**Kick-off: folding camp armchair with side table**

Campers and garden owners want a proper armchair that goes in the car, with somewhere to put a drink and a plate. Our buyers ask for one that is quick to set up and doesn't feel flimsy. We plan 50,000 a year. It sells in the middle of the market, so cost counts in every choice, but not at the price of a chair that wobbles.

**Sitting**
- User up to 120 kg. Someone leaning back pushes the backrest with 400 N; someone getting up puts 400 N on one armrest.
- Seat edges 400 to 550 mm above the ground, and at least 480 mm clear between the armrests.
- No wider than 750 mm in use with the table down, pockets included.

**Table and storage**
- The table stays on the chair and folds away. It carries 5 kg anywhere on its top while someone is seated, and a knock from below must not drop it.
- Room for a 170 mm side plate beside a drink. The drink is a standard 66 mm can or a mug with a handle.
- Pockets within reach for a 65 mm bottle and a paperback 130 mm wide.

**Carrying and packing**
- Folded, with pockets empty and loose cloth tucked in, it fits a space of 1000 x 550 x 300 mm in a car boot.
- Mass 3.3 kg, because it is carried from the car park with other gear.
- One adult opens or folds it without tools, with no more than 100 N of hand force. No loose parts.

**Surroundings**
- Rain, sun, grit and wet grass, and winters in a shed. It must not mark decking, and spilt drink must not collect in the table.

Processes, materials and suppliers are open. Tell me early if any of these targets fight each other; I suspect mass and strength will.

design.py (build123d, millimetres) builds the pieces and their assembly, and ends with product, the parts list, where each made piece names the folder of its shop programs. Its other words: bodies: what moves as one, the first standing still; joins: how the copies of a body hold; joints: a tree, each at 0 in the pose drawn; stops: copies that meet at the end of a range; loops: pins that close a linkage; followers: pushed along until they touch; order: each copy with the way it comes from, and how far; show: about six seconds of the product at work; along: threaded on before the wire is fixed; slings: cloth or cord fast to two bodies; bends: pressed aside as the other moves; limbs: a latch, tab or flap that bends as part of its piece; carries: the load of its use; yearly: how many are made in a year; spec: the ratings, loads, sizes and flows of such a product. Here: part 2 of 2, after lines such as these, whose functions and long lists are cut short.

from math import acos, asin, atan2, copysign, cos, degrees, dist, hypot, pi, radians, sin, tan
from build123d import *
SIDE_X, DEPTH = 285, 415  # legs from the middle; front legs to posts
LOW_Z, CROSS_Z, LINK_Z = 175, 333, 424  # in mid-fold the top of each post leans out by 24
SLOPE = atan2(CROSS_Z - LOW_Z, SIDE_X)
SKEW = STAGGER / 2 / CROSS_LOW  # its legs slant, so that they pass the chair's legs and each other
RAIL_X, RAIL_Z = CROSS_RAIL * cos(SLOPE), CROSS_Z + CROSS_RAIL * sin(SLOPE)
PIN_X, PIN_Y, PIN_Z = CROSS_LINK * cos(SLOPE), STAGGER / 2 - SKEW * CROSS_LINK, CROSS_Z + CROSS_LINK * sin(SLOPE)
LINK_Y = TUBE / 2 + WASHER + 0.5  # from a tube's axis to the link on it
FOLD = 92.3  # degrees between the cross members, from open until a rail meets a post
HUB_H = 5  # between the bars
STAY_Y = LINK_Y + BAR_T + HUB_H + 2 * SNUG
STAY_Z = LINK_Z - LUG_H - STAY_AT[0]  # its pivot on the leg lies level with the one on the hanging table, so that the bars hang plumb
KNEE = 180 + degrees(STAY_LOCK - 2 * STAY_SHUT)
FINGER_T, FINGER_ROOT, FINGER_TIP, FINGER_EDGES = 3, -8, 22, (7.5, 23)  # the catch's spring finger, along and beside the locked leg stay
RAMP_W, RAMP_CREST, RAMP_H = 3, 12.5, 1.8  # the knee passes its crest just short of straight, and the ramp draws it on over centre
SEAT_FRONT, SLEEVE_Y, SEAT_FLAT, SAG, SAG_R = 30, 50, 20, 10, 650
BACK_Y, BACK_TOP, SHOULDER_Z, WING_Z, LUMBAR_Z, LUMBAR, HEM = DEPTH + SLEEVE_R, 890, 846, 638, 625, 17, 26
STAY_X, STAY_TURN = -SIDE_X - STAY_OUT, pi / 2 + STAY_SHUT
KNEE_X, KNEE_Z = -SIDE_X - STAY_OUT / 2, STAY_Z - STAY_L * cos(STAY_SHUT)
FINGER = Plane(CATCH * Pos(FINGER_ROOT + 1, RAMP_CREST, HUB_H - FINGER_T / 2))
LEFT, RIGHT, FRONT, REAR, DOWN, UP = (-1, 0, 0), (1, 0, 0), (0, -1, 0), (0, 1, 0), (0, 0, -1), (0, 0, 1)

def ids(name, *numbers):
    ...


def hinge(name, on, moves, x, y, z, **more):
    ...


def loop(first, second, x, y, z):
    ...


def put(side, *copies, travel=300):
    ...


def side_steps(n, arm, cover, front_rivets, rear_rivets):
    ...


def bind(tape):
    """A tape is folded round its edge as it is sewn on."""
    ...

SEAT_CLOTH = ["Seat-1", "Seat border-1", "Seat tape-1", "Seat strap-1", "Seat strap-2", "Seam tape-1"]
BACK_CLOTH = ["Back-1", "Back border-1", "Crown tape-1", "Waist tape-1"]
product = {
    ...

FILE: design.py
    "bodies": {
        "left side": [],
        "right side": ["Arm-1", "Post-2", "Stretcher-2", *ids("Foot", 3, 4), *ids("Foot washer", 3, 4), *ids("Side bung", 4, 5, 6), *ids("Side rivet", 3, 4, 5, 6),
                       "Saddle rivet-2", "Arm rivet-2", *ids("Pivot rivet", 3, 4), *ids("Washer", 3, 7, 8, 11), *ids("Link rivet", 3, 4),
                       "Right post pocket-1", "Arm pad-2", "Organizer-1", "Flat pocket-1", "Bottle pocket-1", "Pocket floor-1", "Pocket mesh-1", "Pocket band-1", "Pocket tape-1", "Floor tape-1"],
        "right rail": ["Cross member-1", *ids("Cross bung", 1, 2), *ids("Pivot rivet", 2, 5), *ids("Link rivet", 2, 5), "Washer-2", "Sleeve-1"],
        "left rail": ["Cross member-2", *ids("Cross bung", 3, 4), *ids("Link rivet", 1, 6), "Washer-9", "Sleeve-2", "Handle-1"],
        "cloth": [*SEAT_CLOTH, *BACK_CLOTH],
        "front right link": ["Link-1", "Washer-6"], "front left link": ["Link-2", "Washer-5"], "rear left link": ["Link-3", "Washer-13"], "rear right link": ["Link-4", "Washer-12"],
        "table": ["Table rim-1", "Table rail-1", "Table board-1", "Cup holder-1", *ids("Corner angle", 1, 2), *ids("Hinge lug", 1, 2),
                  *ids("Rim rivet", 1, 2, 3, 4), *ids("Lug rivet", 1, 2, 3, 4), "Stay rivet-1", "Washer-16"],
        "leg stay": ["Leg stay-1", "Knee rivet-1"],
        "table stay": ["Table stay-1", "Knee catch-1"],
    },
    "joins": [
        *[[foot, leg, "press"] for foot, leg in zip(ids("Foot", 1, 2, 3, 4), ("Table arm-1", "Post-1", "Arm-1", "Post-2"))],
        *[[f"Side bung-{n}", tube, "press"] for n, tube in enumerate([*ids("Stretcher", 1, 1), "Post-1", *ids("Stretcher", 2, 2), "Post-2"], 1)],
        *[[f"Cross bung-{n}", tube, "press"] for n, tube in enumerate(ids("Cross member", 1, 1, 2, 2), 1)],
        ["Arm pad-1", "Table arm-1", "press"], ["Arm pad-2", "Arm-1", "press"],
        ["Arm cover-1", "Arm pad-1", "press"], ["Organizer-1", "Arm pad-2", "press"],  # each is sewn shut, tight round its foam
        ["Cup holder-1", "Table board-1", "snap"], ["Handle-1", "Sleeve-2", "sew"],
        ["Left post pocket-1", "Side bung-3", "rests"], ["Right post pocket-1", "Side bung-6", "rests"],
        *[[copy, panel, "sew"] for copy in SEAT_CLOTH for panel in ("Seat-1", "Sleeve-1", "Sleeve-2") if copy != panel],
        *[[copy, panel, "sew"] for copy in BACK_CLOTH for panel in ("Back-1", "Left post pocket-1", "Right post pocket-1") if copy != panel],
        *[[f"{first}-1", f"{second}-1", "sew"] for first, second in (
            ("Seam tape", "Back"), ("Flat pocket", "Organizer"), ("Bottle pocket", "Organizer"), ("Pocket band", "Organizer"), ("Pocket floor", "Organizer"), ("Pocket tape", "Organizer"),
            ("Floor tape", "Pocket floor"), ("Floor tape", "Bottle pocket"), ("Pocket mesh", "Bottle pocket"), ("Pocket band", "Pocket mesh"))],
    ],
    "joints": [
        hinge("left pivot", "left side", "right rail", -SIDE_X, 0, LOW_Z),
        hinge("fold", "right rail", "left rail", 0, 0, CROSS_Z, range=[0, FOLD], lifted=True),
        hinge("right pivot", "left rail", "right side", SIDE_X, 0, LOW_Z),
        hinge("cloth", "left rail", "cloth", -RAIL_X, DEPTH / 2, RAIL_Z, range=[0, SAG], flexes="Sleeve-2"),  # seat and back are sewn as one, and hang by the sleeves
        hinge("front right link", "right side", "front right link", SIDE_X, 0, LINK_Z),
        hinge("rear right link", "right side", "rear right link", SIDE_X, DEPTH, LINK_Z),
        hinge("front left link", "left side", "front left link", -SIDE_X, 0, LINK_Z),
        hinge("rear left link", "left side", "rear left link", -SIDE_X, DEPTH, LINK_Z),
        hinge("table", "left side", "table", -SIDE_X, DEPTH / 2, LINK_Z),
        hinge("stay", "left side", "leg stay", -SIDE_X, LINK_Y, STAY_Z),
        hinge("knee", "leg stay", "table stay", KNEE_X, STAY_Y, KNEE_Z, range=[-KNEE, 0]),
    ],
    "limbs": [{"name": "finger", "of": "Knee catch-1", "box": [[FINGER_ROOT + 1, FINGER_EDGES[0] - 0.5, 0], [FINGER_TIP + 1, FINGER_EDGES[1] + 1, HUB_H + RAMP_H + 1]],
               "at": tuple(FINGER.origin), "axis": tuple(FINGER.y_dir), "range": [0, 3.9]}],
    "followers": [{"joint": "finger", "between": ["finger", "Leg stay-1"], "toward": -1}],
    "loops": [
        loop("front right link", "right rail", PIN_X, 0, PIN_Z), loop("rear right link", "right rail", PIN_X, DEPTH, PIN_Z),
        loop("front left link", "left rail", -PIN_X, 0, PIN_Z), loop("rear left link", "left rail", -PIN_X, DEPTH, PIN_Z),
        loop("table stay", "table", STAY_X, STAY_Y, STAY_Z),
    ],
    "stops": [{"joint": "fold", "at": FOLD, "between": ["Cross member-2", "Post-1"]}, *[{"joint": "knee", "at": at, "between": ["Table stay-1", "Leg stay-1"]} for at in (-KNEE, 0)]],
    # The seat's straps stop the open frame. They give 1 % under 1200 N; the rails then sink 17, and their bends stay 10 above the links.
    # In mid-fold the back comes taut and pulls the posts together with 70 to 120 N, which carries the frame over to open or shut.
    "slings": [*[[copy, "left rail", "right rail"] for copy in SEAT_CLOTH], *[[copy, "left side", "right side"] for copy in BACK_CLOTH]],
    # As the chair folds, the rear X pushes the back's hem and the pockets' laps aside.
    "bends": [
        *[[cloth, copy] for cloth in ("Back-1", "Back border-1", "Waist tape-1")
          for copy in (*ids("Link", 3, 4), *ids("Cross member", 1, 2), *ids("Link rivet", 5, 6), *ids("Washer", 12, 13), "Pivot rivet-5")],
        ["Left post pocket-1", "Cross member-2"], ["Right post pocket-1", "Cross member-1"],
    ],
    "carries": [{"on": ["Seat-1"], "newtons": 1200}],
    "spec": {
        "size": [None, None, BACK_TOP], "grams": 3300,
        "loads": [{"on": "Back-1", "newtons": 400, "way": REAR}, {"on": "Arm pad-2", "newtons": 400, "way": DOWN}, {"joint": "table", "newtons": 50}],
    },
    "order": [
        {"group": "organizer", "steps": [
            {"put": ["Organizer-1"]}, put(RIGHT, "Flat pocket-1", "Bottle pocket-1"), put(DOWN, "Pocket floor-1"), put(DOWN, "Floor tape-1"), bind("Pocket tape-1"),
            put(UP, "Pocket mesh-1"), put(UP, "Pocket band-1"), put(FRONT, "Arm pad-2")]},
        {"group": "arm cover", "steps": [{"put": ["Arm cover-1"]}, put(FRONT, "Arm pad-1")]},
        {"group": "right side", "steps": side_steps(2, "Arm-1", "@organizer", (3, 4), (5, 6))},
        {"group": "seat", "steps": [
            {"put": ["Seat-1"]}, put(UP, "Seat border-1"), put(DOWN, *ids("Seat strap", 1, 2)),
            *[put((way * cos(radians(SAG)), 0, sin(radians(SAG))), f"Sleeve-{n}") for n, way in ((1, 1), (2, -1))], bind("Seat tape-1"), bind("Seam tape-1"), put(LEFT, "Handle-1")]},
        {"group": "back", "steps": [
            {"put": ["Back-1"]}, put(FRONT, "Back border-1"), put(LEFT, "Left post pocket-1"), put(RIGHT, "Right post pocket-1"), bind("Crown tape-1"), bind("Waist tape-1")]},
        {"group": "scissors", "steps": [
            {"put": ["Cross member-1"]}, {"put": ["@seat"], "along": "Cross member-1"}, {"put": ["Cross member-2"], "along": "Sleeve-2"},
            put((-cos(SLOPE), -SKEW, -sin(SLOPE)), *ids("Cross bung", 1, 2)), put((cos(SLOPE), SKEW, -sin(SLOPE)), *ids("Cross bung", 3, 4)),
            put(DOWN, *ids("Washer", 2, 9)), put(FRONT, "Pivot rivet-2"), put(REAR, "Pivot rivet-5")]},
        {"group": "table", "steps": [
            {"put": ["Table rim-1"]}, put(UP, "Table board-1"), put(UP, "Table rail-1"), put(RIGHT, *ids("Corner angle", 1, 2)),
            put(FRONT, *ids("Rim rivet", 1, 2)), put(REAR, *ids("Rim rivet", 3, 4)), put(UP, *ids("Hinge lug", 1, 2)), put(UP, *ids("Lug rivet", 1, 2, 3, 4)),
            *[put(FRONT, name) for name in ("Washer-16", "Table stay-1", "Stay rivet-1", "Knee catch-1", "Leg stay-1", "Knee rivet-1")], put(LEFT, "Cup holder-1")]},
        *side_steps(1, "Table arm-1", "@arm cover", (1, 2), (7, 8)),
        put(RIGHT, "@scissors", travel=600), put(LEFT, *ids("Washer", 1, 10)), put(FRONT, "Pivot rivet-1"), put(REAR, "Pivot rivet-6"),
        put(RIGHT, "@right side"), put(RIGHT, *ids("Washer", 3, 8)), put(FRONT, "Pivot rivet-3"), put(REAR, "Pivot rivet-4"),
        put(DOWN, *ids("Washer", 5, 12), travel=500), put(RIGHT, *ids("Washer", 7, 11)), put(LEFT, *ids("Washer", 4, 14, 15)),
        *[{"put": ids("Washer", n), "path": [[0, y, 0], [0, 0, -500]]} for n, y in ((6, 60), (13, -60))],
        *[{"put": ids("Link", n), "path": [[0, y, 0], [0, 0, -20], [x, 0, 0], [0, 0, -500]]} for n, x, y in ((1, -100, 40), (2, 100, 30), (3, 100, -40), (4, -100, -30))],
        put(FRONT, *ids("Link rivet", 1, 2, 3)), put(REAR, *ids("Link rivet", 4, 5, 6)),
        put(LEFT, "Spacer-1", "Long spacer-1"), put(LEFT, "@table"), put(FRONT, "Front hinge rivet-1", "Link rivet-7"), put(REAR, "Rear hinge rivet-1"),  # set with the table raised

        *[step for n in (1, 2, 3, 4) for step in ({"group": f"foot {n}", "steps": [{"put": [f"Foot-{n}"]}, put(UP, f"Foot washer-{n}")]}, put(DOWN, f"@foot {n}"))],
        put(UP, "@back"),  # it is sewn to the seat beforehand, and only pulled over the posts here
    ],
    "show": [{"move": {"knee": -KNEE}, "seconds": 1.5}, {"move": {"knee": 0}, "seconds": 1.2}, {"move": {"fold": FOLD}, "seconds": 1.7}, {"move": {"fold": 0}, "seconds": 1.6}],
}
